**Myoelectric below-elbow prosthesis with a two-jaw gripper**

**Who needs it**
- A regional health service that fits adults with forearm amputations through its limb centres. It buys by tender.
- Wearers want a strong everyday gripper, worked by muscle signal and worn without a harness.
- Only what touches the limb may differ between wearers.

**Use**
- Carry 5 kg, with the arm hanging or level.
- Open to 60 mm at the tips, and pinch with at least 40 N.
- Go from open to shut within 1.5 s.
- Stand 133 N on each jaw tip, forcing the jaws apart.
- Turn at the wrist by hand, and hold any angle under the 5 kg load.
- Last 12 hours and 150 grips on a new battery.

**Safety**
- A grip holds when power fails. A flat battery must not trap the wearer: a common hand tool opens the jaws.
- The other hand can cut the drive at once.
- No metal of the structure touches skin.

**Limits and interfaces**
- At most 1.2 kg and 480 mm overall.
- Reference limb: about 270 mm from its end to the brim, 56 x 51 mm near the end, 113 x 103 mm near the brim.
- The gripper joins the wrist by the clinics' 1/2-20 UNF thread.
- 7.4 V supply, 14 W at most, charged on the clinics' 8.4 V chargers.
- Daily wear with sweat, dust and splashes.

**Volume, cost and maker**
- 150 arms a year.
- Middle price: cost counts, but so does repair at the limb centre with hand tools.
- The maker is an orthopaedic workshop with a small machine shop. It can't pay for dies or injection tools, and has few fitters.

## Design

**What the tips ask of the arm**

A load of 5 kg is 49 N. I place the tips 109.5 mm ahead of the wrist face and 75.5 mm off the forearm's axis. With the arm level and the jaws shut, the wrist sees 49 x 0.1095 = 5.4 N m of bending and up to 49 x 0.0755 = 3.7 N m of twist.

The 133 N that forces the jaws apart is worse for the gearing. It acts 66 mm from the thumb's pivot (8.8 N m) and 94 mm from the finger's (12.5 N m).

**Both jaws move, on one motor**

A fixed finger would be simpler. But the thumb is 68 mm from pivot to tip, and alone it would have to swing 52 degrees for 60 mm of opening. That needs a much longer arc of gear teeth, close under the wrist. So the thumb swings 24 degrees, and a crossed link swings the finger 26 degrees the other way. The pads then stand about 68 mm apart.

The link acts 18.1 mm from the finger's pivot and 24.5 mm from the thumb's. Under 133 N it pulls with 12.5 / 0.0181 = 690 N, and the thumb's gear must hold 8.8 + 690 x 0.0245 = 25.7 N m. The link's waist is 3.8 x 3.5 mm and set aside by 2.1 mm to clear the gear sector. Tension and bending give 52 + 187 = 239 MPa, which suits hardened 420 steel, as it yields above 1,000 MPa.

**A worm keeps the grip**

With ordinary gearing the motor must hold each grip. At 1.3 A that empties a 450 mAh battery in 21 minutes. A brake is one more part that can fail. I choose a worm with a lead angle of 3.8 degrees, which greased steel on bronze doesn't drive backwards. It passes only about 40 % of the work.

The bought gear motor gives 0.1 N m at 820 rpm. Worm and wheel make 34 to 1, pinion and sector 102 to 14, together 248 to 1. At the thumb that is 0.1 x 248 x 0.40 x 0.96 = 9.5 N m and 20 degrees a second. Both jaws together ask 0.193 N m per newton of pinch when shut, so the pinch is 49 N.

At 25.7 N m the sector's teeth carry 25.7 / 0.0408 = 630 N on a 5 mm face of module 0.8. With a tooth-form factor of 3 that is 630 x 3 / (5 x 0.8) = 470 MPa, so sector and pinion are of 420 steel with hardened teeth. The bronze wheel's teeth carry 345 N, or 345 x 2.7 / (6 x 0.6) = 260 MPa. That is about where phosphor bronze yields, so the wheel is of aluminium bronze CuAl10Ni5Fe4, which yields at about 400 MPa.

**The motor lies across the back**

Set lengthwise between wrist and jaws, motor and worm would add 58 mm, and a 437 mm arm would pass the 480 mm limit. Instead they lie behind the rear plate, in and on a milled gear case. The price is a hump 26 mm deep. The worm's thrust goes into a 695 ball bearing; 345 N is a lot for its size.

A 2 mm hex key reaches a screw in the worm's end through the end plate. It opens the jaws in 16.5 turns. With a right-handed worm they would be anticlockwise and could loosen the screw. So worm and wheel are cut left-handed: the key turns clockwise and tightens it. A rubber cap that fingers can pull off closes the hole.

**Plates and jaws from solid**

At 150 arms a year no casting or forging die pays, so plates and jaws are milled from 7075-T6. Two 6 mm plates stand 10 mm apart on the wrist adapter's tongue, with four M4 screws and two dowels. The front plate thins to 3 mm at the jaws. The jaws are 15 mm thick, and 8.8 mm at their hubs (the thumb's with its gear sector), where brass bushes run on 8 mm stainless axles between acetal washers.

A 4 mm dowel, 16 mm from the thumb's pivot, ties the sector to the thumb. If it took all 25.7 N m it would carry 1,600 N, or 128 MPa in shear. The tips are pressed nitrile rubber on short tangs.

**A wrist that turns by hand**

A notched wrist holds firmly, but only at its steps. The clinics' thread is itself a bearing, so I brake it. An acetal plug is pressed on the stud by a set screw through eight nested disc springs, 8 x 210 = 1,680 N in all, which follow the wear. Four would need a friction of 0.69 at plug and thread together to hold the load's twist, which is high. The price is a wrist that takes at least 3.7 N m to turn by hand. Under the spring washer the acetal bears 1,680 / 35.7 = 47 MPa, and will creep. The springs are pressed in by only 0.15 mm, so each 0.01 mm of creep takes about 7 % of their force. So the friction is set again some days later, before the arm is handed over, and at each service.

The adapter is titanium grade 2. At its thread relief, 10.8 mm outside and 3 mm inside, 5.4 N m gives 44 MPa, and it yields at about 275 MPa.

A cable through this wrist would be wound up about ten turns each time the gripper is unscrewed. A bought three-pole coaxial plug turns in its socket instead.

**A soft socket with a stiff core**

A hard socket carries load well but seals poorly on a moving limb. Plain silicone seals but can't hold a frame. So silicone is cured round a printed PA12 shell, 2 to 3.3 mm thick over most of its length, and keys through its holes. The shell needs no tool, and each socket can follow its wearer.

The frame is one PA12 print, a cuff that runs into a strut, with walls of about 4 mm along the socket. The wrist body is bonded into it and drawn to the shell's nose by three M3 screws. Two posts tie the strut to stainless anchors in the shell. Under each anchor lies 1.2 mm of silicone.

An air valve lets the limb in, and suction holds it. The arm with its load weighs 59 N. Over a limb section of 61 x 58 mm that asks about 21 kPa. The posts are necked to take a strap if a limb can't hold so much.

**Battery, leads and the stop lever**

The battery lies in the wall under a soft lip, where the silicone swells by up to 5 mm. Leads run along the socket's skin, tacked with silicone, to a bought switch block. Others go on to a connector in the shell and through the wrist to the controller behind the worm wheel.

A printed nylon lever at the gripper holds a microswitch in the motor's supply shut, 0.5 mm past its trip point. Pressed down 6 degrees by the other hand, it lets the button out by 1.0 mm; 0.7 mm opens the switch and cuts the drive. A ball plunger keeps it in either place.

**Order of assembly and service**

1. Nuts, connector and anchors go into the shell, and the silicone is cured round it. Electrode, battery and elbow pad follow.
2. The frame, with the wrist body bonded in, slides on and takes its screws and posts.
3. The rear plate receives adapter, two axles, gear case and stop switch. The linked jaws swing in, then come the finger's axle, pinion shaft, lever and front plate.
4. Wheel, worm, motor, end plate, controller and cover follow on the back. Soft silicone closes the rear plate's wire openings before the cover slides on, and the cover's edges after. The key's cap goes in last.
5. The gripper is screwed into the wrist and the friction is set, and set again some days later, once the plug has crept.

For service, the silicone round the drive cover is cut, and two small screws free it. With the set screw eased, the gripper unscrews.

**Check against the brief**

- Opening 60 mm: met, about 68 mm.
- Pinch 40 N: met by calculation, 49 N with the tips shut, where it is lowest. Aluminium bronze may rub more than phosphor bronze: the worm must still pass 0.40 x 40 / 49 = 33 % of the work, which is to be measured.
- 1.5 s: 24 / 20 = 1.2 s at rated speed, plus slowing at each end; to be timed.
- 5 kg: to be tested. The stud is lightly stressed, but suction may hold less on some limbs. Each fitting must pass a pull well above 59 N, or get the strap. Wearers want no harness, so the buyer must say whether a strap is allowed.
- Wrist under 5 kg: missed. It needs 3.7 / (1,680 x 0.00635) = 0.35 as the sum of friction at plug and wedging thread flanks, which is to be measured. The thread also has no outward stop. Either could drop the load. The plates turn close ahead of the adapter's flange, so no hook can hold it from outside. A removable pin in a longer relief of the stud has to be worked out: it must leave a full turn free and enough thread in grip. The model below has neither this stop nor a thrust bearing for the worm, and both must be in before release. Turning by hand takes at least 3.7 / 0.0755 = 49 N at the tips, which wearers have to try.
- 133 N at the tips: missed, because of the worm's bearing. A 695 has a static rating of about 0.4 kN, and in so small a bearing only a quarter of that may lie along its axis, where it gets 345 N, and about 130 N even in a full pinch. Its failing would drop a load. What has to be worked out is a thrust bearing rated well above 345 N, in a gear case made longer round the worm alone, as its far corner clears the cuff by only 2.5 mm. The wheel's teeth, at 260 of about 400 MPa, are to be tested with it.
- 12 hours and 150 grips: met by calculation with a new battery. Electronics take 12 x 21 = 252 mAh, and the remaining 198 mAh give 228 grips at 0.87 mAh each (1.3 A for 2 x 1.2 s).
- Mass 1.2 kg: estimated at 1.0 kg; to be weighed.
- Length 480 mm: met, 437 mm with the jaws shut and about 467 mm with them open.
- Grip without power: to be tested under vibration. Opening by key: met. Cut-off by the other hand: met.
- No structural metal on skin: met. The battery's plastic case does face the limb within its lip, which makes a flat, so the cast is relieved there.
- 7.4 V and 14 W: met at 7.4 V by a current limit, since the motor's peak alone would take 7.4 x 1.9 = 14.06 W. The controller holds it to 1.8 A, with the electronics 7.4 x 1.82 = 13.5 W. Missed just after charging: 8.4 x 1.82 = 15.3 W. A lower limit of 1.6 A at 8.4 V isn't in the design yet, and must be added.
- Limb, 1/2-20 UNF thread and 8.4 V charging voltage: met. The socket's room is about 267 mm long, 56 x 51 mm near its end and 113 x 103 mm near the brim; the stud is 12.7 mm with a pitch of 1.27 mm; two cells take 2 x 4.2 V. Whether the plug fits the clinics' chargers is still to be asked.
- Sweat: to be tested, at the battery's soft lip and on the drive's 420 steel and tin-plated steel bushes. Dust and splashes: missed in part. Silicone and the key's cap close the drive, but the hubs have no room for seals, and must be cleaned and greased at each service. This stays open: wider hubs with seals have to be worked out, or the buyer asked whether cleaning is enough. Stop switch and switch block lie outside the closed drive, and must be of sealed makes.
- Repair with hand tools: met for the gripper's screwed parts, missed for the rest. Bonded tips, pressed bushes, the gear sector and the wrist body go back to the workshop. Hand tools can change complete jaws; will the buyer stock these as spares, and send in the rest?
- Tooling: met, with simple moulds for silicone and rubber only.
- Only what touches the limb differs: missed in part. The printed shell and frame must follow each limb too; wrist and gripper are common. Can the buyer accept that, as both are printed without tools?
- Few fitters: not shown; the hours for each arm, times 150 a year, have to be worked out.
- Price: not costed; parts and hours must be priced before the tender.

design.py (build123d, millimetres) builds the pieces and their assembly, and ends with product, the parts list, where each made piece names the folder of its shop programs. Its other words: bodies: what moves as one, the first standing still; joins: how the copies of a body hold; joints: a tree, each at 0 in the pose drawn; holds_by: the pair that keeps a setting, or hand, or load; lifted: off the floor for this move; stops: copies that meet at the end of a range; loops: pins that close a linkage; couples: gears, screws, belts and cables; followers: pushed along until they touch; cables: drawn only; order: each copy with the way it comes from, and how far; show: about six seconds of the product at work; stands: false if it is held, hung or bolted down; mounted: what a wall, door or bench holds; in_place: wound, tied or threaded where it sits; carries: the load of its use; yearly: how many are made in a year; spec: the ratings, loads, sizes and flows of such a product; drives: what moves each axis; tools: tool points with their payload; tolerances: datums, sizes and fits that matter, by piece. Part 1 of 3:

FILE: design.py
"""Myoelectric below-elbow prosthesis: silicone socket, strut frame, friction wrist and a motor-driven two-jaw gripper."""

import functools
import math

from build123d import *


def toward(point, length, angle):
    """The point that lies length away from point, at angle from +x."""
    return (point[0] + length * math.cos(math.radians(angle)), point[1] + length * math.sin(math.radians(angle)))


def heading(a, b):
    return math.degrees(math.atan2(b[1] - a[1], b[0] - a[0]))


def swung(point, pivot, angle):
    return toward(pivot, math.dist(point, pivot), heading(pivot, point) + angle)


# ---- How the arm lies. Both frames start in the middle of the wrist face: x toward the elbow, y toward the strut.
AXIS_HEIGHT = 55.2
FOREARM_ROLL, GRIPPER_ROLL = 15, 35
FOREARM = Pos(0, 0, AXIS_HEIGHT) * Rot(FOREARM_ROLL, 0, 0)
GRIPPER = Pos(0, 0, AXIS_HEIGHT) * Rot(GRIPPER_ROLL, 0, 0)

# ---- Gripper layout. The gripper's flat pieces are all drawn round the wrist's centre, in the plane of the jaws.
FINGER_PIVOT, THUMB_PIVOT, LEVER_PIVOT = (-56, 10.5), (-47, -49), (-34.5, 9)
FINGER_PIN, THUMB_PIN = (-67.5, -3.5), (-41, -23)  # the two ends of the link
WINDOW_AT, FRONT_SCREWS = (-43, -23.5), [(-12, -5.5), (-17, -23)]
REAR_SCREWS, DOWELS, DOWEL_SLOT = [FRONT_SCREWS[0], (-10, -15.5)], [(-8.5, -22), (-7, -9.5)], 0.6  # the second dowel stands in slots
THUMB_SWING = 24
PINCH, PINCH_ANGLE, PAD_R, PAD_PRESS = (-109.5, -75.5), 36, 3.5, 0.2  # where the tips meet; held shut, each is pressed in so far
LEAD_IN, M2, M2_5, M3, M4, M10 = 0.3, 2, 2.5, 3, 4, 10
CLEAR = {M2_5: 2.9, M3: 3.4, M4: 4.5}  # clearance holes
RELIEF_W, RELIEF = 1.2, 0.78  # width of a thread's relief, and its share of the diameter

# Plates
GAP, EAR_T, PLATE_T, EAR_R, PLATE_BACK = 10, 3, 6, 7, -3.7
SLOPE = (7, 19)  # the front plate rises from its ears: from and to, behind the line of the jaw pivots
WINDOW_D, SINK_D, SINK_DEPTH, HOLE_RIM = 7, 8, 4, 0.5
SEAT_D, SPIGOT_L = 6, 1.8  # the axles' spigots
PIN_SEAT_DEPTH = 3.8
# An outline is a row of circles (x, y, radius) that it wraps anticlockwise; a negative radius is a hollow.
PLATE_NOSE = [(*FINGER_PIVOT, EAR_R), (-47.5, 5.5, 15), (-87.5, -25.5, -35), (*THUMB_PIVOT, EAR_R), (PLATE_BACK - 1, -23.5, 1)]
FRONT_PLATE = [(PLATE_BACK - 1, 8.5, 1), (-12.5, 50.5, -40), (-40, 10, 8), *PLATE_NOSE]
REAR_PLATE = [(PLATE_BACK - 1, 18.5, 1), (-26, 77.5, -60), *PLATE_NOSE]

# Jaws
JAW_T, JAW_EDGE, HUB_T, HUB_R, EAR_ROOM = 15, 3, 8.8, 7.5, 7.8
FORK_W, TANG_T, TANG_ROOT_R = 4, 7, 1.6
FLUTE_BALL, FLUTE_DEPTH, FLUTE_BEND = 6, 1.3, 12


def pad(along, side):
    return (*toward(toward(PINCH, along, PINCH_ANGLE), side * (PAD_R - PAD_PRESS), PINCH_ANGLE + 90), PAD_R)


FINGER = [(-57, 13.5, 7), (-102, 36.5, -40), (-96, -25, 14), (-110, -58, 12), (-106.5, -68, 15), pad(-6, 1), pad(6.5, 1),
          (-95.5, -55.5, -10), (-84.5, -25.5, -9), (-73, -7, 8), (-65, -2, 6), (-50.6, -3.9, -7.6), (*FINGER_PIVOT, HUB_R)]
FINGER_FLUTE = [(-77, -1), (-103, -18.5), (-113.5, -52)]
FINGER_SHOULDER = ((-113, -60), 175)  # a point of the face that the tip butts on, and its direction
FINGER_TANG = (7, 8, 0)  # width, length and lean; short, so that the tip can give
FINGER_FORK_AT, FINGER_FORK_D = (-61, -12.3), 32
FINGER_THIN_TO = 120  # the finger is thinned round its hub, up to this direction, under the tongue of the stop lever
TAIL_AT, TAIL_R = (-27.5, -45), 4
THUMB_ARM = [(-33.4, -36.5, -4), (-40.5, -23, 5.5), (-44.2, -23, 5.5)]  # the arm that carries the link
THUMB = [pad(3.5, -1), pad(-5.5, -1), (-97, -62.5, 25), (-66, -43.5, 30), (*TAIL_AT, TAIL_R), *THUMB_ARM, (-79, -41, -25), (-95, -72, -6.5)]
THUMB_FLUTE = [(-55, -64), (-81, -78)]
THUMB_SHOULDER = ((-97, -82.5), 105)
THUMB_TANG = (4.4, 9, -20)
THUMB_FORK_Y = -29  # floor of the fork that holds the link; the gear sector is its rear cheek

# Pivots
AXLE_D, BUSH_D, RUN, AXLE_RUN = 8, 10, 0.05, 0.07  # pressing closes the bush's bore by 0.02
BUSH_PRESS, PIN_PRESS, INSERT_PRESS = 0.04, 0.02, 0.05  # in reamed or bored seats
WASHER_D, WASHER_BORE, WASHER_T = 14, 8.3, 0.5
LINK_T, LINK_W, LINK_SET, LINK_EYE_R, LINK_PIN_D = 3.8, 3.5, 2.1, 4.5, 5  # the waist is set aside to clear the sector
STOP_PIN_D, DOWEL_D, LONG_PIN, SHORT_PIN = 4, 3, 16, 8
KEY_PIN, KEY_PIN_D, KEY_PIN_Z = toward(THUMB_PIVOT, 16, heading(THUMB_PIVOT, THUMB_PIN)), 4, -HUB_T / 2  # this dowel takes the sector's torque into the thumb
STOP_PIN_AT = toward(swung(TAIL_AT, THUMB_PIVOT, THUMB_SWING), TAIL_R + STOP_PIN_D / 2, 90)
SLOT_W, SLOT_DEPTH = 1.2, 1.1  # screwdriver slots

# Gearing: gear motor, worm and wheel (34 to 1), pinion and the thumb's sector (102 to 14). The motor's 0.1 N m and 820 rpm are 9.5 N m and
# 20 degrees a second at the thumb: a pinch of 49 N shut to 69 N open, and 1.2 s between the two. The worm locks itself, so a grip holds without current
PRESSURE_ANGLE, BACKLASH = 20, 0.05  # each gear's teeth are so much thinner
SPUR_MODULE, PINION_TEETH, SECTOR_TEETH, SPUR_SHIFT, MESH_WAY = 0.8, 14, 102, 0.3, 64.5  # the pinion's direction from the thumb's pivot
WORM_MODULE, WORM_D, WORM_L, WHEEL_TEETH, WHEEL_T = 0.6, 9, 11, 34, 6
SECTOR_GAPS, SECTOR_HUB_R, SECTOR_EYE_R = range(-8, 3), 7, 5.5  # gaps are counted from the mesh
SECTOR_RIM_R, SECTOR_WEB_R, SECTOR_ROOT_R, SECTOR_RIM_Z, NOTCH_ON, NOTCH_R = 34, 35, 1.5, 0.6, 41, 5.5
THROAT_ON, THROAT_R = (26.5, 41), 7  # the hollow round the stop pin: radius and direction from the thumb's pivot
SHAFT_D, HEX_AF, SHAFT_BUSH_D, FRONT_BUSH_L, REAR_BUSH_L = 8, 6, 10, 6, 8  # the rear bush stands out, as the gear case's pilot
CAP_D, CAP_T, CAP_STUD, CAP_PLAY = 13, 2.5, 6, 0.15  # the slotted screw that caps the shaft's front bush
# The drive lies behind the rear plate. Its frame starts over the worm's middle: x along the worm, away from the motor, and y toward the wheel
DRIVE_WAY, MOTOR_Z, MOTOR_FACE = -28.8, -23.7, -12
MOTOR_D, GEARHEAD_L, MOTOR_FLANGE_T, BELL_D, MOTOR_L, MOTOR_PCD = 22, 18, 2.5, 20, 33.5, 18
MOTOR_BOSS_D, MOTOR_BOSS_L, MOTOR_SHAFT_D, MOTOR_SHAFT_L, MOTOR_FLAT, MOTOR_LEAD_Y = 11, 2, 4, 7.5, 3.5, 12
WORM_FOOT, WORM_NECK_D, WORM_SEAT, CHIP_ROOM_D, CHIP_ROOM = -9.5, 7.4, 5.2, 3, 4.5  # the pilot runs on below the seat and takes the broach's chips
WORM_MOUTH_D, WHEEL_MOUTH_D = 4.8, 7.6  # the lead-ins of the two broached seats
BEARING_BORE, BEARING_D, BEARING_T, BEARING_RING_D = 5, 13, 4, 7.6  # 695
CASE_END, CASE_Y, CASE_BACK, CASE_STEP_Y, CASE_STEP_Z = 13, (-11.5, 28.6), -35.2, 5.5, -29
POCKET_D, POCKET_FLOOR, PILOT_D = 22.2, -19, 10.1
CASE_SCREWS, CASE_SINK_D, CASE_SINK_DEPTH, TAPPED_DEPTH = [(-8, -7.5), (8, 5.5), (0, 24)], 6, 3.3, 7
BOARD_X, BOARD_Y, BOARD_T, BOARD_CORNER, BOARD_SEAT = (-11.8, 12.5), (6, 28.5), 1.2, 1.5, -30
BOARD_SCREWS, BOSS_D, LEDGE_Y = [(-9, 25.4), (9.4, 25.4)], 5.4, 7
BOARD_SOCKETS = {"wrist": ((0.2, 24.9), 90), "phases": ((-8.8, 10), 180), "halls": ((-8.8, 17.8), 180), "stop": ((9.2, 16), 90)}  # place, and the way that the lead leaves
LEAD_HOLE_AT, LEAD_HOLE_D, END_T, END_HOLE_D = (4, 30), 4, 2, 9
# The cover slides on over the motor; its round nose shows behind the finger.
COVER_R, COVER_NOSE, COVER_NOSE_R, COVER_WALL, COVER_BACK, COVER_EDGE, COVER_GAP = 12.6, -51.5, 10.5, 1.2, -37, 2.5, 0.25
COVER_BOX = [(-11.8, -10.2, 3), (17, -10.2, 3), (17, 30, 3), (2, 30, 3), (-11.8, 27.2, 3)]
GALLERY, GALLERY_BACK = [(-32.5, 6, 3), (-10, 6, 3), (-10, 17, 3), (-32.5, 12, 3)], -35.5  # the way of the motor's and the switch's leads
COVER_SCREWS = [(-7, -7), (7, -7)]

# Stop lever: a rocker that the other hand works. With its knob up, its toe holds the switch in the motor's supply shut; pressed down, it cuts the drive.
LEVER_SWING, LEVER_FACE, LEVER_HUB_R, LEVER_BORE = 6, 4.8, 6.2, 8.25
# Its lumps: outline, half thickness and the radius of the edges
LEVER_LUMPS = [([(-31, 18.3, 5.7), (-32, 22.2, 4.6)], 4.7, 3.9), ([(-28, 23, 3.1), (-15.5, 20.7, 2.2)], 3.4, 2),
               ([(-34, 22.9, 1.7), (-52, 21.9, 1)], 3.8, 0.8), ([(-49.3, 21.2, 1.3), (-45.3, 17.4, 1.7), (-44.3, 21.6, 1.4)], 3.2, 1.1)]
LEVER_BUMP, LEVER_BUMP_R = (-27.3, 23.6, 1.6), 2.7
KNOB_AT, KNOB_WAY, KNOB_D, KNOB_H, KNOB_EDGE = (-15.3, 22), 73, 9.4, 6.2, 1.2
PEG_ON, PEG_D, PEG_TOP = (11.5, -21), 4, 7.8  # a peg in a hole of the front plate ends the swing
# A ball plunger bears on one or the other flank of the lever's heel, and keeps it in either place
HEEL_OFFSET, HEEL_FLANK, HEEL_R, HEEL_BACK, TOE_R = 1.4, 30, 1.2, 0.2, 1.2
PLUNGER_Y, PLUNGER_Z, PLUNGER_SEAT, PLUNGER_PRESSED = 5, 2, -8, 0.12
PLUNGER_D, PLUNGER_L, PLUNGER_COLLAR_D, PLUNGER_COLLAR_T, BALL_D, BALL_STROKE = 4, 5, 4.6, 0.9, 3, 0.8
# Long-travel subminiature microswitch, measured from between its holes; it shuts when pressed by 0.8, and opens again at 0.6
SWITCH_AT, SWITCH_L, SWITCH_Y, SWITCH_T, SWITCH_PITCH, SWITCH_PIN_PITCH, SWITCH_PIN_Y = (-45.6, -2), 12.8, (-1.5, 5), 5.8, 6.5, 5.08, -3.5
SWITCH_BUTTON_X, SWITCH_BUTTON_D, SWITCH_FREE, SWITCH_STROKE, SWITCH_PRESSED, SWITCH_SLOT_W = 1.5, 1.6, 7.2, 2.1, 1.3, 2.5

# Wrist
STUD_D, STUD_PITCH, STUD_END = 12.7, 1.27, 14  # 1/2-20 UNF terminal device stud, engaged for one diameter
FLANGE_D, FLANGE_FACE, FLANGE_FRONT = 44, -0.8, PLATE_BACK + 0.2
TONGUE_D, TONGUE_END, TONGUE_TOP, TONGUE_CONE, TONGUE_STEP = 56, -20.4, -2.2, -11.5, 8.3  # the step carries the ball plunger
RECESS_R, RECESS_FLOOR, SCALLOP_R = 42.2, 1, 7.8  # room in the tongue for the sector's rim, and for the pinion
COLLAR_D, COLLAR_T, WRIST_D, WRIST_L, WRIST_END = 45, 2, 40, 15, 16.5
# The nose of the socket's shell sits in the wrist body, and three screws draw it home.
NOSE_D, NOSE_PLAY, NOSE_PCD, NOSE_FIRST, NOSE_SEAT, NOSE_NUT_D, NOSE_NUT_L = 36, 0.4, 28, 90, 12.3, 4, 6
INSERT_D, INSERT_RIM_D, INSERT_RIM_T = 17, 20, 1.5
SET_SCREW_X, SET_SCREW_L, BRAKE_HOLE, BRAKE_D, BRAKE_FOOT, BRAKE_TOP, BRAKE_PIN_D, BRAKE_PIN_L = 8, 8, 8.5, 8.3, 5, 8.4, 4, 3.4
DISC_D, DISC_BORE, DISC_T, DISC_CONE, DISC_TRAVEL, DISCS, SHIM_BORE, SHIM_T = 8, 4.2, 0.4, 0.2, 0.15, 8, 4.3, 0.5
# Supply and signal cross the wrist in a coaxial plug, which turns in its socket.
COAX_SHANK_D, COAX_SHANK_L, COAX_PIN_D, COAX_PIN_L, COAX_D, COAX_L, STUD_BORE = 6, 8, 3.5, 11, 9, 13, 3

# ---- Forearm. Rows are sections: x, lower and upper edge (y), far and near side (z).
SOCKET = [(16, -27, 30, -26, 26), (46, -29, 35, -29, 29), (72, -28, 38, -30, 30), (100, -26.5, 41, -31, 31), (130, -27, 44, -33, 33),
          (154, -31, 47.5, -36, 36), (178, -35, 53.5, -39, 40), (202, -39, 59.5, -43, 45), (228, -40, 66, -47, 49), (252, -39.5, 70, -51, 52),
          (272, -43, 69.5, -53, 53), (295, -50, 69.5, -54, 54), (315, -53, 67, -55, 55)]
LIMB = [(45, -23, 30, -24.5, 24.5), (72, -23.5, 32.5, -25.7, 25.7), (100, -22.2, 35.5, -26.8, 26.8), (130, -22.8, 38.5, -28.8, 28.8), (154, -27, 43, -31.8, 32.2),
        (178, -31.3, 49.5, -35, 36.5), (202, -35.5, 56, -39.7, 41.5), (228, -37, 60, -44.2, 45.8), (252, -36.6, 61.5, -48.3, 49.2),
        (272, -40, 64, -50.5, 50.5), (295, -46.5, 66, -51.5, 51.5), (317, -51, 64.5, -52.5, 52.5)]
FRAME = [(-2.6, -28.8, 31.4, -27.2, 27.2), (10, -29.1, 32.9, -28.2, 28.2), (25, -30, 36, -30.5, 30.5), (46, -33, 39, -33, 33), (72, -32, 42, -34, 34),
         (100, -30.5, 45, -35, 35), (130, -31, 48, -37, 37), (160, -35, 52, -41, 41)]
SOCKET_END_R, LIMB_END_R, TRIM_EDGE_R, CUFF_EDGE_R = 17, 21, 1.5, 2.5
BRIM_X, BRIM_LEAN = 311.5, 2.5  # the mouth is trimmed shorter on the strut's side and on the near side
CUFF_TRIM = [(9, -32), (15.5, -17), (19, -2), (24, 11), (34.5, 21), (50, 26), (70, 27)]  # the cuff's rear edge, from the side
STRUT_TRIM = [(30, 34), (48, 23), (70, 18.5), (110, 16.5), (138, 13.5), (151, 7.5), (154, 0)]  # half the strut, from above
# A stiff shell lies within the silicone, which keys through its holes. It spreads the frame's loads over the limb, and holds the anchors.
OUTER_SKIN, INNER_SKIN = 1, 1.2
SHELL_TRIM = [(136, 50), (141, 12), (158, -10), (182, -24), (194, -60)]  # its rear edge (x, z)
HOLLOW_D, HOLLOW_X, HOLLOW_Y, HOLLOW_EDGE, SLEEVE = 44, (23, 41.5), 2.5, 4.5, 1.6  # its nose is hollow, with sleeves round what passes through
KEY_HOLE_D, KEY_HOLES = 5, [((78, 100, 122), (45, 90, 135, 180, -50, -100)), ((160,), (-65, -115))]  # by x and angle
POSTS_X = (73, 119.5)
ANCHOR_D, ANCHOR_RIM_D, ANCHOR_FLATS, ANCHOR_RIM_T, ANCHOR_PLAY = 8, 14, 10, 1.1, 0.3
ANCHOR_TOP, ANCHOR_SEAT, POST_SEAT = -0.3, -3.2, 3.2  # from the socket's skin
STRUT_POST_D, STRUT_POST_NECK, STRUT_POST_H, STRUT_STUD, STRUT_SLOT = 9, 5.5, 6, 7, 0.8
# Fittings of the socket: x, and the angle round it from the strut's side toward the near side
CELL_ON, PAD_ON, ELECTRODE_ON, CONNECTOR_ON = (196, 120), (290, 153), (250, 8), (40, 158)
CELL_TILT, VALVE_AT, VALVE_WAY = 1.5, (22, -23, 9), (-4, -7, 4)
VALVE_D, VALVE_RIM_D, BUTTON_D, BUTTON_L, BUTTON_STROKE = 8, 13, 7, 9, 2
VALVE_STEM, VALVE_NECK, VALVE_BARB_D, AIR_WAY_D, AIR_WAY_TURN = 9, 6, 9.4, 3, 14
# The battery lies within the wall, which swells smoothly over it. It is buttoned in from inside, under a lip.
CELL_L, CELL_W, CELL_T, CELL_FLOOR, CELL_LIP, CELL_LIP_W = 60, 30, 7, -7, 1.2, 3
SWELL_H, SWELL_ALONG, SWELL_ROUND = 5, (32, 64), (26, 66)  # its height, and where it starts and ends to fade, in mm and in degrees
PAD_L, PAD_W, PAD_NECK, PAD_FOOT = 42, 25, 7, 4.5  # the neck and the foot are so much smaller
ELECTRODE_L, ELECTRODE_W, ELECTRODE_T, ELECTRODE_SEAT = 27, 18, 5, -4.5
CONNECTOR_L, CONNECTOR_W, CONNECTOR_T, CONNECTOR_SEAT = 9, 6, 3.5, -4.9  # it lies in the shell, under the silicone
LEAD_D, WIRE_LEAD_D, CORE_D = 3, 1.8, 0.7
BLOCK_L, BLOCK_W, BLOCK_T, PLUG_L, PLUG_W, PLUG_T = 28, 11, 10, 10, 7, 5
CELL_PLUG_W, CELL_PLUG_T, CHARGE_L, CHARGE_W, CHARGE_T = 5, 4, 11, 10, 7


# ---- Helpers
def runs(circles):
    """The straight run from each circle of an outline to the next, as (start, end, direction)."""
    found = []
    for a, b in zip(circles, circles[1:] + circles[:1]):
        way = heading(a, b) - math.degrees(math.asin(round((b[2] - a[2]) / math.dist(a[:2], b[:2]), 12)))
        found.append((toward(a, a[2], way - 90), toward(b, b[2], way - 90), way))
    return found


def outline(circles):
    """A sketch of straight runs and the arcs between them."""
    straight = runs(circles)
    with BuildSketch() as sketch:
        with BuildLine():
            for circle, before, after in zip(circles, straight[-1:] + straight, straight):
                if circle[2]:
                    TangentArc(before[1], after[0], tangent=toward((0, 0), 1, before[2]))
                if math.dist(after[0], after[1]) > 0.001:
                    Line(after[0], after[1])
        make_face()
    return sketch.sketch


def turned(profile):
    """The half section of a round piece, from its (diameter, z) corners."""
    with BuildSketch(Plane.XZ) as sketch:
        with BuildLine():
            Polyline([(d / 2, z) for d, z in profile], close=True)
        make_face()
    return sketch.sketch


def land(d, start, end, first=0, last=0):
    """The corners of one diameter of a profile; first and last are its chamfers (negative in a bore)."""
    way = math.copysign(1, end - start)
    head = [(d - 2 * first, start), (d, start + way * abs(first))] if first else [(d, start)]
    return head + ([(d, end - way * abs(last)), (d - 2 * last, end)] if last else [(d, end)])


def bore(d, start, end, first=LEAD_IN, last=LEAD_IN):
    """The room of a hole along z, with its lead-ins."""
    with BuildPart() as room:
        revolve(turned([(0, start), *land(d, start, end, -first, -last), (0, end)]), Axis.Z)
    return room.part


def section(rows, x):
    """The section at x, on curves that pass through the rows and never overshoot them."""
    rates = [[(v - u) / (b[0] - a[0]) for u, v in zip(a, b)] for a, b in zip(rows, rows[1:])]
    slopes = [rates[0], *([2 * p * q / (p + q) if p * q > 0 else 0 for p, q in zip(a, b)] for a, b in zip(rates, rates[1:])), rates[-1]]
    k = max(sum(row[0] <= x for row in rows[:-1]) - 1, 0)
    h = rows[k + 1][0] - rows[k][0]
    t = (x - rows[k][0]) / h
    return [(1 + 2 * t) * (1 - t) ** 2 * a + t * (1 - t) ** 2 * h * p + t * t * (3 - 2 * t) * b + t * t * (t - 1) * h * q
            for a, b, p, q in zip(rows[k], rows[k + 1], slopes[k], slopes[k + 1])]


def oval(rows, x, edge):
    """Middle and half axes (y, z, half height, half depth) at x, where the first end is rounded with the radius edge."""
    _, y0, y1, z0, z1 = section(rows, x)
    less = edge - math.sqrt(edge**2 - max(edge - (x - rows[0][0]), 0) ** 2)
    return (y0 + y1) / 2, (z0 + z1) / 2, (y1 - y0) / 2 - less, (z1 - z0) / 2 - less


def lofted(rows, edge=0, swelling=None):
    """A smooth body through oval sections; swelling(x, angle) raises its skin."""
    start, end = rows[0][0], rows[-1][0]
    count = round((end - start - edge) / 11)
    stations = [start + edge * (1 - math.cos(math.radians(a))) for a in range(0, 90, 15) if edge]
    stations += [start + edge + (end - start - edge) * k / count for k in range(count + 1)]
    with BuildPart() as body:
        for x in stations:
            y, z, high, deep = oval(rows, x, edge)
            with BuildSketch(Plane.YZ.offset(x) if swelling else Plane((x, y, z), x_dir=(0, -1, 0), z_dir=(1, 0, 0))):
                if swelling:
                    points = [Vector(toward((y, z), high + swelling(x, a), a)[0], toward((y, z), deep + swelling(x, a), a)[1]) for a in range(-90, 270, 10)]
                    make_face(Edge.make_spline(points, periodic=True, parameters=list(range(len(points) + 1))))
                else:
                    Ellipse(high, deep)
        loft()
    return body.part


def swelling(x, angle):
    """How far the wall swells over the battery."""
    shares = [min(max((abs(off) - start) / (end - start), 0), 1) for off, (start, end) in ((x - CELL_ON[0], SWELL_ALONG), (angle - CELL_ON[1], SWELL_ROUND))]
    return SWELL_H * math.prod(1 - t * t * (3 - 2 * t) for t in shares)


def skin(x, angle, lift=0):
    """The plane that touches the socket at that place, lifted off it; its x runs toward the elbow."""
    def spot(x, angle):
        y, z, high, deep = oval(SOCKET, x, SOCKET_END_R)
        return Vector(x, y + high * math.cos(math.radians(angle)), z + deep * math.sin(math.radians(angle)))
    along, around = spot(x + 2, angle) - spot(x - 2, angle), spot(x, angle + 1) - spot(x, angle - 1)
    return Plane(spot(x, angle), x_dir=along, z_dir=around.cross(along)).offset(lift)


def gear_radii(module, teeth, shift, helix):
    """Root, pitch and tip radius."""
    pitch = module * teeth / 2 / math.cos(math.radians(helix))
    return pitch + module * (shift - 1.25), pitch, pitch + module * (shift + 1)


def tooth_gap(gear):
    """The room between two involute teeth, about +x."""
    (module, teeth, shift, _), (root, pitch, tip), pressure = gear, gear_radii(*gear), math.radians(PRESSURE_ANGLE)

    def flank(radius, side):
        roll = math.acos(min(pitch * math.cos(pressure) / radius, 1))
        half = (math.pi / 2 - 2 * shift * math.tan(pressure) + BACKLASH / module) / teeth + math.tan(roll) - roll - math.tan(pressure) + pressure
        return toward((0, 0), radius, side * math.degrees(half))
    radii = (root, (root + tip) / 2, tip + 0.05)
    with BuildSketch() as gap:
        with BuildLine():
            for side in (1, -1):
                ThreePointArc(*[flank(radius, side) for radius in radii])
            Line(flank(root, 1), flank(root, -1))
            Polyline(flank(radii[2], 1), (tip + module, 0), flank(radii[2], -1))
        make_face()
    return gap.sketch


# ---- Gripper: where the drive and the stop lever lie
LEAD_ANGLE = math.degrees(math.asin(WORM_MODULE / WORM_D))
WORM_LEAD = math.pi * WORM_MODULE / math.cos(math.radians(LEAD_ANGLE))
# Module, teeth, shift and helix angle
PINION, SECTOR, WHEEL = (SPUR_MODULE, PINION_TEETH, SPUR_SHIFT, 0), (SPUR_MODULE, SECTOR_TEETH, -SPUR_SHIFT, 0), (WORM_MODULE, WHEEL_TEETH, 0, LEAD_ANGLE)
SHAFT_AT = toward(THUMB_PIVOT, SPUR_MODULE * (PINION_TEETH + SECTOR_TEETH) / 2, MESH_WAY)
WHEEL_AT = (0, WORM_D / 2 + gear_radii(*WHEEL)[1])
DRIVE = Pos(toward(SHAFT_AT, -WHEEL_AT[1], DRIVE_WAY + 90)) * Rot(0, 0, DRIVE_WAY)
MOTOR_AXIS = Plane((0, 0, MOTOR_Z), x_dir=(0, 1, 0), z_dir=(1, 0, 0))
MOTOR_SCREWS = [toward((0, 0), MOTOR_PCD / 2, angle) for angle in (90, 180, 270)]
PEG_AT = toward(LEVER_PIVOT, *PEG_ON)
PEG_HOLE_AT = swung(PEG_AT, LEVER_PIVOT, -LEVER_SWING / 2)
PEG_HOLE_D = round(PEG_D + 2 * math.dist(PEG_AT, PEG_HOLE_AT), 1)
SWITCH_SCREWS = [toward(SWITCH_AT, side * SWITCH_PITCH / 2, 0) for side in (-1, 1)]
SWITCH_SLOT = [(SWITCH_AT[0] + side * SWITCH_PIN_PITCH, SWITCH_AT[1] + SWITCH_PIN_Y) for side in (-1, 1)]


def on_plate(point):
    """A place of the drive's frame, in the gripper's."""
    return tuple((DRIVE * Pos(point)).position)[:2]


# ---- Gripper: plates
PIVOT_LINE = heading(THUMB_PIVOT, FINGER_PIVOT)
PLATE_FACE, EAR_FACE = GAP / 2 + PLATE_T, GAP / 2 + EAR_T
JAW_PIVOTS = (FINGER_PIVOT, THUMB_PIVOT)
AXLES = (*JAW_PIVOTS, LEVER_PIVOT)
PLATE_SCREWS = {1: FRONT_SCREWS, -1: REAR_SCREWS}
SUNK_SCREWS = {1: (*FRONT_SCREWS, LEVER_PIVOT), -1: (*REAR_SCREWS, *AXLES)}


def dowel_slot():
    with BuildSketch() as slot:
        with Locations(DOWELS[1]):
            SlotCenterToCenter(DOWEL_SLOT, DOWEL_D, rotation=heading(*DOWELS))
    return slot.sketch


def plate(circles, side):
    """What the two plates share; side is 1 in front and -1 behind."""
    inner, outer = side * GAP / 2, side * PLATE_FACE
    with BuildPart() as part:
        extrude(Plane.XY.offset(inner) * outline(circles), PLATE_T, dir=(0, 0, side))
        for places, d in ((AXLES, SEAT_D), (PLATE_SCREWS[side], CLEAR[M4]), ([SHAFT_AT], SHAFT_BUSH_D)):
            with Locations(*places):
                add(bore(d, inner, outer, last=0), mode=Mode.SUBTRACT)
        with Locations(*SUNK_SCREWS[side]):
            add(bore(SINK_D, outer - side * SINK_DEPTH, outer, 0, HOLE_RIM), mode=Mode.SUBTRACT)
        for at, d in ((STOP_PIN_AT, STOP_PIN_D), (DOWELS[0], DOWEL_D)):
            with Locations(at):
                add(bore(d, inner, inner + side * PIN_SEAT_DEPTH, last=0), mode=Mode.SUBTRACT)
        extrude(Plane.XY.offset(inner) * dowel_slot(), PIN_SEAT_DEPTH, dir=(0, 0, side), mode=Mode.SUBTRACT)
    return part.part


def make_front_plate():
    with BuildPart() as part:
        add(plate(FRONT_PLATE, 1))
        with BuildSketch(Plane((*THUMB_PIVOT, 0), x_dir=toward((0, 0), 1, PIVOT_LINE - 90), z_dir=toward((0, 0), -1, PIVOT_LINE))):
            with BuildLine():  # the face falls toward the ears
                Polyline((-20, EAR_FACE), (SLOPE[0], EAR_FACE), (SLOPE[1], PLATE_FACE), (SLOPE[1], 15), (-20, 15), close=True)
            make_face()
        extrude(amount=90, both=True, mode=Mode.SUBTRACT)
        with Locations(WINDOW_AT):
            add(bore(WINDOW_D, GAP / 2, PLATE_FACE, last=HOLE_RIM), mode=Mode.SUBTRACT)
        with Locations(PEG_HOLE_AT):
            add(bore(PEG_HOLE_D, GAP / 2, GAP / 2 + PIN_SEAT_DEPTH, last=0), mode=Mode.SUBTRACT)
    return part.part


def make_rear_plate():
    with BuildPart() as part:
        add(plate(REAR_PLATE, -1))
        with Locations(Plane.XY.offset(-GAP / 2)):
            with Locations(*map(on_plate, CASE_SCREWS)):
                CounterBoreHole(CLEAR[M3] / 2, CASE_SINK_D / 2, CASE_SINK_DEPTH)
            with Locations(*SWITCH_SCREWS):
                Hole(M2 / 2)
        with Locations(on_plate(LEAD_HOLE_AT)):
            add(bore(LEAD_HOLE_D, -GAP / 2, -PLATE_FACE, HOLE_RIM, HOLE_RIM), mode=Mode.SUBTRACT)
        extrude(outline([(*end, SWITCH_SLOT_W / 2) for end in SWITCH_SLOT]), PLATE_FACE, dir=(0, 0, -1), mode=Mode.SUBTRACT)  # for the switch's pins
    return part.part


# ---- Gripper: jaws
TAIL_STEP = heading(THUMB_PIVOT, (PLATE_BACK, -23.5)) - THUMB_SWING


def finger_hub_zone():
    """Where the finger is thin enough to swing between the plates."""
    with BuildSketch() as zone:
        add(outline([(*FINGER_PIVOT, EAR_ROOM), (*PLATE_NOSE[1][:2], PLATE_NOSE[1][2] + EAR_ROOM - EAR_R), (-55.5, -14, 0), (-30, -14, 0), (-30, 20, 0)]))
        add(outline([(*FINGER_PIVOT, 0), (-36, 10, 0), (-36, 32, 0), (*toward(FINGER_PIVOT, 25, FINGER_THIN_TO), 0)]))
    return zone.sketch


def thumb_hub_zone():
    """Where the thumb is thin enough to swing between the plates."""
    return outline([(*THUMB_PIVOT, EAR_ROOM), (*toward(THUMB_PIVOT, 40, TAIL_STEP), EAR_ROOM), (-20, 8, 0), (-62, 8, 0)])


def tip_zone(shoulder):
    """All that lies beyond a jaw's shoulder."""
    at, way = shoulder
    with BuildSketch() as zone:
        with Locations(toward(at, 15, way + 90)):
            Rectangle(36, 30, rotation=way)
    return zone.sketch


def tang(circles, shoulder, tongue):
    """The tang that carries a tip; it leaves the shoulder in two hollows."""
    (at, way), (width, length, lean) = shoulder, tongue
    with BuildSketch() as shape:
        add(outline(circles))
        add(tip_zone(shoulder), mode=Mode.SUBTRACT)
        add(outline([(*toward(at, along, way + 90 + lean), width / 2) for along in (-2, length - width / 2)]))
        fillet(shape.vertices().sort_by_distance(at)[:2], TANG_ROOT_R)
        add(tip_zone(shoulder), mode=Mode.INTERSECT)
    return shape.sketch


def lump(circles, half, edge):
    """A flat shape about z = 0, all edges rounded."""
    with BuildPart() as blank:
        extrude(outline(circles), half, both=True)
        fillet(blank.edges().filter_by(Plane.XY), edge)
    return blank.part


def flute_path(corners):
    with BuildLine() as path:
        FilletPolyline(corners, radius=FLUTE_BEND) if len(corners) > 2 else Line(corners)
    return path.wire()


def flute(corners):
    """The room of a round-bottomed flute, about z = 0."""
    path = flute_path(corners)
    with BuildPart() as room:
        with BuildSketch(Plane(path @ 0, x_dir=(0, 0, 1), z_dir=path % 0)):
            Circle(FLUTE_BALL / 2)
        sweep(path=path)
        for end, way in ((0, -1), (1, 1)):
            with Locations(Plane(path @ end, x_dir=(0, 0, 1), z_dir=(path % end) * way)):
                Sphere(FLUTE_BALL / 2, 0, 90, align=(Align.CENTER, Align.CENTER, Align.MIN))
    return room.part


def jaw(circles, hub_zone, flute_corners, shoulder, tongue, pivot):
    """What finger and thumb share."""
    with BuildPart() as part:
        add(lump(circles, JAW_T / 2, JAW_EDGE))
        extrude(tip_zone(shoulder), JAW_T, both=True, mode=Mode.SUBTRACT)
        extrude(tang(circles, shoulder, tongue), TANG_T / 2, both=True)
        for side in (1, -1):
            extrude(Plane.XY.offset(side * HUB_T / 2) * hub_zone, JAW_T, dir=(0, 0, side), mode=Mode.SUBTRACT)
            with Locations(Pos(0, 0, side * (JAW_T / 2 + FLUTE_BALL / 2 - FLUTE_DEPTH))):
                add(flute(flute_corners), mode=Mode.SUBTRACT)
        with Locations(pivot):
            add(bore(BUSH_D, -HUB_T / 2, HUB_T / 2), mode=Mode.SUBTRACT)
    return part.part


THUMB_SEATS = ((THUMB_PIVOT, BUSH_D), (THUMB_PIN, LINK_PIN_D - PIN_PRESS), (KEY_PIN, KEY_PIN_D - PIN_PRESS))  # reamed through thumb and sector together


def make_finger():
    with BuildPart() as part:
        add(jaw(FINGER, finger_hub_zone(), FINGER_FLUTE, FINGER_SHOULDER, FINGER_TANG, FINGER_PIVOT))
        with Locations(FINGER_FORK_AT):
            Cylinder(FINGER_FORK_D / 2, FORK_W, mode=Mode.SUBTRACT)
        with Locations(FINGER_PIN):
            add(bore(LINK_PIN_D, -JAW_T / 2, JAW_T / 2), mode=Mode.SUBTRACT)
    return part.part


def make_thumb():
    with BuildPart() as part:
        add(jaw(THUMB, thumb_hub_zone(), THUMB_FLUTE, THUMB_SHOULDER, THUMB_TANG, THUMB_PIVOT))
        extrude(Plane.XY.offset(-FORK_W / 2) * thumb_hub_zone(), JAW_T, dir=(0, 0, -1), mode=Mode.SUBTRACT)  # bed of the gear sector
        with Locations((THUMB_PIN[0], THUMB_FORK_Y, 0)):
            Box(30, 40, FORK_W, align=(Align.CENTER, Align.MIN, Align.CENTER), mode=Mode.SUBTRACT)
        for (at, d), start in zip(THUMB_SEATS, (-FORK_W / 2, FORK_W / 2, -FORK_W / 2)):
            with Locations(at):
                add(bore(d, start, HUB_T / 2), mode=Mode.SUBTRACT)
    return part.part


def tip(circles, shoulder, tongue):
    with BuildPart() as part:
        add(lump(circles, JAW_T / 2, JAW_EDGE))
        extrude(tip_zone(shoulder), JAW_T, both=True, mode=Mode.INTERSECT)
        extrude(tang(circles, shoulder, tongue), TANG_T / 2, both=True, mode=Mode.SUBTRACT)
    return part.part


def make_finger_tip():
    return tip(FINGER, FINGER_SHOULDER, FINGER_TANG)


def make_thumb_tip():
    return tip(THUMB, THUMB_SHOULDER, THUMB_TANG)


# ---- Gripper: link, sector and stop lever
def link_outline():
    middle, way = Vector([(a + b) / 2 for a, b in zip(FINGER_PIN, THUMB_PIN)]), heading(FINGER_PIN, THUMB_PIN)
    with BuildSketch() as shape:
        with Locations(FINGER_PIN, THUMB_PIN):
            Circle(LINK_EYE_R)
        with Locations(toward(tuple(middle), LINK_SET, way - 90)):
            Rectangle(math.dist(FINGER_PIN, THUMB_PIN), LINK_W, rotation=way)
        fillet(shape.vertices().sort_by_distance(middle)[:4], LINK_EYE_R)
    return shape.sketch


def make_link():
    with BuildPart() as part:
        extrude(link_outline(), LINK_T / 2, both=True)
        with Locations(FINGER_PIN, THUMB_PIN):
            Hole((LINK_PIN_D + 2 * RUN) / 2)
    return part.part


def rim(radius, angle):
    """A place on the gear sector."""
    return toward(THUMB_PIVOT, radius, angle)


SECTOR_WAYS, SECTOR_TIP_R = [MESH_WAY + k * 360 / SECTOR_TEETH for k in SECTOR_GAPS], gear_radii(*SECTOR)[2]
SECTOR_BLANK = [(*THUMB_PIVOT, SECTOR_HUB_R), (*rim(*THROAT_ON), -THROAT_R), (*rim(SECTOR_RIM_R, SECTOR_WAYS[0]), 0), (*rim(SECTOR_TIP_R, SECTOR_WAYS[0]), 0),
                (*THUMB_PIVOT, SECTOR_TIP_R), (*rim(SECTOR_TIP_R, SECTOR_WAYS[-1]), 0),
                (*toward(rim(NOTCH_ON, SECTOR_WAYS[-1]), NOTCH_R, SECTOR_WAYS[-1] + 90), -NOTCH_R), (*THUMB_PIN, SECTOR_EYE_R)]


def make_gear_sector():
    with BuildPart() as part:
        extrude(Plane.XY.offset(-HUB_T / 2) * outline(SECTOR_BLANK), HUB_T / 2 + SECTOR_RIM_Z, dir=(0, 0, 1))
        with Locations(THUMB_PIVOT):  # the web is thinner than the rim, and runs into it in a radius
            add(rounded_drum(2 * SECTOR_WEB_R, -FORK_W / 2, HUB_T, SECTOR_ROOT_R), mode=Mode.SUBTRACT)
        with BuildSketch():
            with Locations(*[Pos(THUMB_PIVOT) * Rot(0, 0, angle) for angle in SECTOR_WAYS]):
                add(tooth_gap(SECTOR))
        extrude(amount=HUB_T, both=True, mode=Mode.SUBTRACT)
        for at, d in THUMB_SEATS:
            with Locations(at):
                add(bore(d, -HUB_T / 2, -FORK_W / 2, 0), mode=Mode.SUBTRACT)
    return part.part


BALL_AT = (PLUNGER_SEAT - PLUNGER_COLLAR_T - BALL_STROKE + BALL_D / 2 + PLUNGER_PRESSED, PLUNGER_Y)
FLANK_WAY = heading(LEVER_PIVOT, BALL_AT) - 90 - HEEL_FLANK  # of the heel's lower flank, on which the ball lies
HEEL = toward(toward(BALL_AT, BALL_D / 2 + HEEL_R, FLANK_WAY - 90), (BALL_D / 2 + HEEL_R) * math.tan(math.radians(HEEL_FLANK)) - HEEL_OFFSET / math.cos(math.radians(HEEL_FLANK)), FLANK_WAY)
HEEL_ARM = [(*LEVER_PIVOT, 5), (*toward(HEEL, 1, FLANK_WAY), HEEL_R), (*HEEL, HEEL_R), (*toward(HEEL, 1, FLANK_WAY + 180 + 2 * HEEL_FLANK), HEEL_R)]
TOE = (SWITCH_AT[0] + SWITCH_BUTTON_X, SWITCH_AT[1] + SWITCH_FREE - SWITCH_PRESSED + TOE_R)


def make_stop_lever():
    with BuildPart() as part:
        with Locations(LEVER_PIVOT):
            Cylinder(LEVER_HUB_R, 2 * LEVER_FACE)
        for end in ((*TOE, TOE_R), (*LEVER_LUMPS[0][0][0][:2], 3.5)):  # the toe, and the neck up to the lumps
            extrude(outline([(*LEVER_PIVOT, 4.8), end]), 3.6, both=True)
        extrude(Plane.XY.offset(HEEL_BACK) * outline(HEEL_ARM), LEVER_FACE - HEEL_BACK, dir=(0, 0, 1))
        add(prism(Plane((*PEG_AT, 0)), disc(PEG_D), HEEL_BACK, PEG_TOP))
        for shape in LEVER_LUMPS:
            add(lump(*shape))
        with Locations(LEVER_BUMP):
            Sphere(LEVER_BUMP_R)
        with Locations(Plane((*KNOB_AT, 0), z_dir=toward((0, 0), 1, KNOB_WAY))):
            add(rounded_drum(KNOB_D, 0, KNOB_H, KNOB_EDGE))
        with Locations(LEVER_PIVOT):
            add(bore(LEVER_BORE, -LEVER_FACE, LEVER_FACE), mode=Mode.SUBTRACT)
    return part.part


# ---- Turned pieces. A profile runs up the outside and back down the bore, as (diameter, z).
def revolved(profile, slot_at=None, depth=SLOT_DEPTH):
    with BuildPart() as part:
        revolve(turned(profile), Axis.Z)
        if slot_at is not None:
            with Locations((0, 0, slot_at)):
                Box(2 * CAP_D, SLOT_W, 2 * depth, mode=Mode.SUBTRACT)
    return part.part


def rounded_drum(d, start, end, edge):
    with BuildPart() as part:
        add(prism(Plane.XY, disc(d), start, end))
        fillet(part.edges().filter_by(GeomType.CIRCLE), edge)
    return part.part


def thread(d, start, end):
    """A male thread from its tip at start, with the relief before the shoulder at end."""
    return [*land(d, start, end - RELIEF_W, 0.4), *land(RELIEF * d, end - RELIEF_W, end)]


AXLE_END = GAP / 2 + SPIGOT_L
AXLE = [*land(SEAT_D - RUN / 2, -AXLE_END, -GAP / 2, LEAD_IN), *land(AXLE_D - AXLE_RUN, -GAP / 2, GAP / 2, LEAD_IN, LEAD_IN),
        *land(SEAT_D - RUN / 2, GAP / 2, AXLE_END, 0, LEAD_IN), *land(M4, AXLE_END, -AXLE_END)]
BUSH = [*land(BUSH_D + BUSH_PRESS, -HUB_T / 2, HUB_T / 2, LEAD_IN, LEAD_IN), *land(AXLE_D, HUB_T / 2, -HUB_T / 2, -LEAD_IN, -LEAD_IN)]
WASHER = [*land(WASHER_D, 0, WASHER_T), *land(WASHER_BORE, WASHER_T, 0)]
SHAFT_FRONT = PLATE_FACE + CAP_PLAY
SHAFT_CAP = [(0, -CAP_STUD), *thread(M4, -CAP_STUD, 0), *land(CAP_D, 0, CAP_T, 0, 1), (0, CAP_T)]
PIN_HEAD_D, PIN_HEAD_T, PIN_THREAD, PIN_END, PIN_SHOULDER = 8, 2.2, 4, -10.3, 1.3 - JAW_T / 2
LINK_PIN = [(0, PIN_END), *thread(PIN_THREAD, PIN_END, PIN_SHOULDER), *land(LINK_PIN_D - RUN / 2, PIN_SHOULDER, JAW_T / 2, LEAD_IN),
            *land(PIN_HEAD_D, JAW_T / 2, JAW_T / 2 + PIN_HEAD_T, 0, 0.6), (0, JAW_T / 2 + PIN_HEAD_T)]
ANCHOR_FOOT = ANCHOR_SEAT - ANCHOR_RIM_T
ANCHOR = [*land(ANCHOR_RIM_D, ANCHOR_FOOT, ANCHOR_SEAT, 0.2), *land(ANCHOR_D, ANCHOR_SEAT, ANCHOR_TOP, 0, LEAD_IN), *land(M4, ANCHOR_TOP, ANCHOR_FOOT)]
STRUT_POST = [(0, -STRUT_STUD), *thread(M4, -STRUT_STUD, 0), *land(STRUT_POST_D, 0, 0.8), *land(STRUT_POST_NECK, 0.8, STRUT_POST_H - 1.5),
              *land(STRUT_POST_D, STRUT_POST_H - 1.5, STRUT_POST_H, 0, 0.4), (0, STRUT_POST_H)]
# The wrist's pieces are turned about z, which becomes the forearm's x.
KEY_GROOVE, KEY_GROOVE_D, RIM_SEAT_D = (9.5, 12), WRIST_D - 3, INSERT_RIM_D + 0.5
WRIST_BODY = [*land(COLLAR_D, 0, COLLAR_T, 0.5), *land(WRIST_D, COLLAR_T, KEY_GROOVE[0]), *land(KEY_GROOVE_D, *KEY_GROOVE), *land(WRIST_D, KEY_GROOVE[1], WRIST_END, 0, 0.5),
              *land(NOSE_D + NOSE_PLAY, WRIST_END, WRIST_L, -LEAD_IN), *land(RIM_SEAT_D, WRIST_L, WRIST_L - INSERT_RIM_T), *land(INSERT_D, WRIST_L - INSERT_RIM_T, 0, -LEAD_IN)]
NOSE_SCREWS = [toward((0, 0), NOSE_PCD / 2, NOSE_FIRST + 120 * k) for k in range(3)]
INSERT = [*land(INSERT_D + INSERT_PRESS, 0, WRIST_L - INSERT_RIM_T, 0.5), *land(INSERT_RIM_D, WRIST_L - INSERT_RIM_T, WRIST_L, 0, LEAD_IN), *land(STUD_D, WRIST_L, 0)]
BRAKE = [(0, BRAKE_FOOT), *land(BRAKE_D, BRAKE_FOOT, BRAKE_TOP), *land(BRAKE_PIN_D, BRAKE_TOP, BRAKE_TOP + BRAKE_PIN_L, 0, LEAD_IN), (0, BRAKE_TOP + BRAKE_PIN_L)]
CROSS_HOLE = Plane((0, 0, SET_SCREW_X), x_dir=(0, 0, 1), z_dir=(0, -1, 0))  # the insert is pressed in with its hole in line with the body's
STUD_RELIEF, STUD_RELIEF_D = 2, 10.8
ADAPTER = [*land(TONGUE_D, TONGUE_END, TONGUE_CONE, 0.5), *land(FLANGE_D, FLANGE_FRONT, FLANGE_FACE, 0, 0.5), *land(STUD_RELIEF_D, FLANGE_FACE, FLANGE_FACE + STUD_RELIEF),
           *land(STUD_D, FLANGE_FACE + STUD_RELIEF, STUD_END, 0, 0.9), *land(COAX_SHANK_D, STUD_END, STUD_END - COAX_SHANK_L - 1, -LEAD_IN),
           *land(STUD_BORE, STUD_END - COAX_SHANK_L - 1, TONGUE_CONE), (0, TONGUE_CONE), (0, TONGUE_END)]
DRILL_POINT = 0.3
ALONG = Plane((0, 0, 0), x_dir=(0, 1, 0), z_dir=(1, 0, 0)).location  # such a piece's x is the arm's y, and its y the arm's z


def make_axle():
    return revolved(AXLE)


def make_bush():
    return revolved(BUSH)


def make_hub_washer():
    return revolved(WASHER)


def make_shaft_cap():
    return revolved(SHAFT_CAP, CAP_T)


def make_link_pin():
    return revolved(LINK_PIN, JAW_T / 2 + PIN_HEAD_T)


def make_anchor():
    with BuildPart() as part:
        add(revolved(ANCHOR))
        Box(2 * ANCHOR_RIM_D, ANCHOR_FLATS, 2 * ANCHOR_RIM_D, mode=Mode.INTERSECT)  # the flats key it in the shell
    return part.part


def make_strut_post():
    return revolved(STRUT_POST, STRUT_POST_H, STRUT_SLOT)


def cross_drilled(profile, d):
    with BuildPart() as part:
        add(revolved(profile))
        with BuildSketch(CROSS_HOLE):
            Circle(d / 2)
        extrude(amount=WRIST_D, mode=Mode.SUBTRACT)
    return part.part


def make_wrist_body():
    with BuildPart() as part:
        add(cross_drilled(WRIST_BODY, M10))
        with Locations(*[Pos(at) * Rot(180, 0, 0) for at in NOSE_SCREWS]):
            CounterBoreHole(CLEAR[M3] / 2, CASE_SINK_D / 2, NOSE_SEAT, WRIST_END)
    return part.part


def make_friction_insert():
    return cross_drilled(INSERT, BRAKE_HOLE)


def make_friction_plug():
    with BuildPart() as part:
        add(revolved(BRAKE))
        Cylinder(STUD_D / 2, 2 * BRAKE_D, rotation=(0, 90, 0), mode=Mode.SUBTRACT)  # the saddle that lies on the stud
    return part.part


PLUNGER_DEPTH, TONGUE_SCREWS = PLUNGER_L - PLUNGER_COLLAR_T + 0.9, [*FRONT_SCREWS, REAR_SCREWS[1]]


def make_wrist_adapter():
    with BuildPart() as part:
        add(revolved(ADAPTER))
        with BuildSketch(Plane.XY.offset(FLANGE_FRONT)):  # leaves the tongue that the plates are screwed to
            Circle(TONGUE_D)
            with Locations((TONGUE_STEP, 0)):
                Rectangle(TONGUE_D, GAP, align=(Align.MAX, Align.CENTER), mode=Mode.SUBTRACT)
        extrude(amount=TONGUE_END, mode=Mode.SUBTRACT)
        with Locations((TONGUE_TOP, 0, PLUNGER_SEAT)):
            Box(TONGUE_D, 2 * GAP, -TONGUE_END, align=(Align.MIN, Align.CENTER, Align.MAX), mode=Mode.SUBTRACT)
        with Locations((PLUNGER_Y, PLUNGER_Z)):
            add(bore(PLUNGER_D - PIN_PRESS, PLUNGER_SEAT, PLUNGER_SEAT + PLUNGER_DEPTH, 0, 0), mode=Mode.SUBTRACT)
        for at, radius, floor in ((THUMB_PIVOT, RECESS_R, RECESS_FLOOR), (SHAFT_AT, SCALLOP_R, GAP / 2)):
            add(prism(Plane((at[1], 0, at[0]), z_dir=(0, 1, 0)), disc(2 * radius), -GAP / 2, floor), mode=Mode.SUBTRACT)
        for places, d in ((TONGUE_SCREWS, M4), (DOWELS, DOWEL_D - PIN_PRESS)):
            with Locations(*[Plane((y, 0, x), z_dir=(0, 1, 0)) for x, y in places]):
                Cylinder(d / 2, 2 * GAP, mode=Mode.SUBTRACT)
    return part.part


# ---- Drive. Pinion and wheel have a tooth toward +x, and the worm a groove.
WHEEL_FACE, JOURNAL_D, CAP_THREAD = MOTOR_Z + WHEEL_T / 2, SHAFT_D - RUN, CAP_STUD + 1.5
SHAFT_END = WHEEL_FACE - WHEEL_T + 0.2  # short, so that the screw clamps the wheel
SHAFT = [*land(JOURNAL_D, SHAFT_END, -HUB_T / 2), *land(2 * gear_radii(*PINION)[2], -HUB_T / 2, HUB_T / 2, LEAD_IN, LEAD_IN), *land(JOURNAL_D, HUB_T / 2, SHAFT_FRONT, 0, LEAD_IN),
         *land(M4, SHAFT_FRONT, SHAFT_FRONT - CAP_THREAD), (0, SHAFT_FRONT - CAP_THREAD), (0, SHAFT_END + TAPPED_DEPTH), *land(M3, SHAFT_END + TAPPED_DEPTH, SHAFT_END)]
WHEEL_BLANK = [(0, -WHEEL_T / 2), *land(2 * gear_radii(*WHEEL)[2], -WHEEL_T / 2, WHEEL_T / 2, LEAD_IN, LEAD_IN), (0, WHEEL_T / 2)]

WORM_TIP_D, WORM_ROOT_D, BEARING_SEAT = WORM_D + 2 * WORM_MODULE, WORM_D - 2.5 * WORM_MODULE, CASE_END - BEARING_T
WORM_END, WORM_CHAMFER = CASE_END - 0.2, (WORM_TIP_D - WORM_NECK_D) / 2
WORM = [(0, WORM_FOOT), *land(WORM_NECK_D, WORM_FOOT, -WORM_L / 2, LEAD_IN), *land(WORM_TIP_D, -WORM_L / 2, WORM_L / 2, WORM_CHAMFER, WORM_CHAMFER)[1:-1],
        *land(WORM_NECK_D, WORM_L / 2, BEARING_SEAT), *land(BEARING_BORE, BEARING_SEAT, WORM_END, 0, 0.2), *land(M3, WORM_END, WORM_END - TAPPED_DEPTH), (0, WORM_END - TAPPED_DEPTH)]
WORM_GROOVE = WORM_LEAD / 2 + BACKLASH - (WORM_D - WORM_ROOT_D) * math.tan(math.radians(PRESSURE_ANGLE))  # its width at the root


def hexagon(across_flats):
    with BuildSketch() as sketch:
        RegularPolygon(across_flats / 2, 6, major_radius=False)
    return sketch.sketch


def d_shape(more=0):
    """The section of the motor's shaft, with more all round."""
    with BuildSketch() as sketch:
        Circle(MOTOR_SHAFT_D / 2 + more)
        split(bisect_by=Plane.YZ.offset(MOTOR_FLAT - MOTOR_SHAFT_D / 2 + more), keep=Keep.BOTTOM)
    return sketch.sketch


def make_pinion_shaft():
    with BuildPart() as part:
        add(revolved(SHAFT))
        with BuildSketch():
            with PolarLocations(0, PINION_TEETH, 180 / PINION_TEETH):
                add(tooth_gap(PINION))
        extrude(amount=HUB_T / 2, both=True, mode=Mode.SUBTRACT)
        add(prism(Plane.XY, disc(2 * SHAFT_D) - hexagon(HEX_AF - RUN), SHAFT_END, WHEEL_FACE), mode=Mode.SUBTRACT)
    return part.part


def make_worm_wheel():
    twist = -math.degrees(math.tan(math.radians(LEAD_ANGLE)) / gear_radii(*WHEEL)[1])  # a mm; left-handed, as the worm is
    with BuildPart() as gap:
        loft([Pos(0, 0, z) * Rot(0, 0, twist * z) * tooth_gap(WHEEL) for z in (-WHEEL_T / 2 - 0.1, WHEEL_T / 2 + 0.1)], ruled=True)
    with BuildPart() as part:
        add(revolved(WHEEL_BLANK))
        with PolarLocations(0, WHEEL_TEETH, 180 / WHEEL_TEETH):
            add(gap.part, mode=Mode.SUBTRACT)
        add(bore(HEX_AF - 0.2, WHEEL_T / 2, -WHEEL_T / 2, (WHEEL_MOUTH_D - HEX_AF + 0.2) / 2, 0), mode=Mode.SUBTRACT)
        extrude(hexagon(HEX_AF), WHEEL_T, both=True, mode=Mode.SUBTRACT)
    return part.part


def make_worm():
    depth = (WORM_TIP_D - WORM_ROOT_D) / 2 + 0.1
    mouth = WORM_GROOVE / 2 + depth * math.tan(math.radians(PRESSURE_ANGLE))
    section = turned([(WORM_ROOT_D, -WORM_GROOVE / 2), (WORM_ROOT_D + 2 * depth, -mouth), (WORM_ROOT_D + 2 * depth, mouth), (WORM_ROOT_D, WORM_GROOVE / 2)])
    with BuildPart() as groove:
        sweep(section, Edge.make_helix(WORM_LEAD, WORM_LEAD, WORM_D / 2, lefthand=True), is_frenet=True)  # so the key that opens the jaws tightens its screw
    with BuildPart() as part:
        add(Rot(0, 0, -90) * revolved(WORM))
        for turn in range(-4, 4):
            with Locations((0, 0, turn * WORM_LEAD)):
                add(groove.part, mode=Mode.SUBTRACT)
        add(prism(Plane.XY, d_shape(), WORM_FOOT, WORM_FOOT + WORM_SEAT), mode=Mode.SUBTRACT)
        add(bore(CHIP_ROOM_D, WORM_FOOT, WORM_FOOT + WORM_SEAT + CHIP_ROOM, (WORM_MOUTH_D - CHIP_ROOM_D) / 2, 0), mode=Mode.SUBTRACT)
    return part.part


def span(xs, ys, corner=0):
    """A rectangle between two x and two y."""
    with BuildSketch() as sketch:
        with Locations((sum(xs) / 2, sum(ys) / 2)):
            Rectangle(xs[1] - xs[0], ys[1] - ys[0])
        if corner:
            fillet(sketch.vertices(), corner)
    return sketch.sketch


CASE_X, CASE_CORNER = (MOTOR_FACE, CASE_END), 1


def make_gear_case():
    with BuildPart() as part:
        add(prism(Plane.XY, span(CASE_X, CASE_Y, CASE_CORNER), CASE_BACK, -PLATE_FACE))
        for y, z in ((CASE_STEP_Y, BOARD_SEAT), (LEDGE_Y, CASE_STEP_Z)):  # the board lies on a ledge and two bosses
            add(prism(Plane.XY, span(CASE_X, (y, CASE_Y[1])), CASE_BACK, z), mode=Mode.SUBTRACT)
        with Locations(*BOARD_SCREWS):
            add(prism(Plane.XY, disc(BOSS_D), BOARD_SEAT, CASE_STEP_Z))
        with Locations(WHEEL_AT):
            add(prism(Plane.XY, disc(POCKET_D), CASE_BACK, POCKET_FLOOR), mode=Mode.SUBTRACT)
            add(bore(PILOT_D, -PLATE_FACE, POCKET_FLOOR, last=0), mode=Mode.SUBTRACT)
        with Locations(MOTOR_AXIS):
            add(bore(MOTOR_BOSS_D, MOTOR_FACE, BEARING_SEAT, last=0), mode=Mode.SUBTRACT)
            add(bore(BEARING_D, CASE_END, BEARING_SEAT, last=0), mode=Mode.SUBTRACT)
            with Locations(*MOTOR_SCREWS):
                add(prism(Plane.XY, disc(CLEAR[M2_5]), *CASE_X), mode=Mode.SUBTRACT)
        for places, d, face, way in ((CASE_SCREWS, M3, -PLATE_FACE, -1), (BOARD_SCREWS, M2_5, BOARD_SEAT, 1), (COVER_SCREWS, M2_5, CASE_BACK, 1)):
            with Locations(*places):
                add(bore(d, face, face + way * TAPPED_DEPTH, 0, 0), mode=Mode.SUBTRACT)
    return part.part
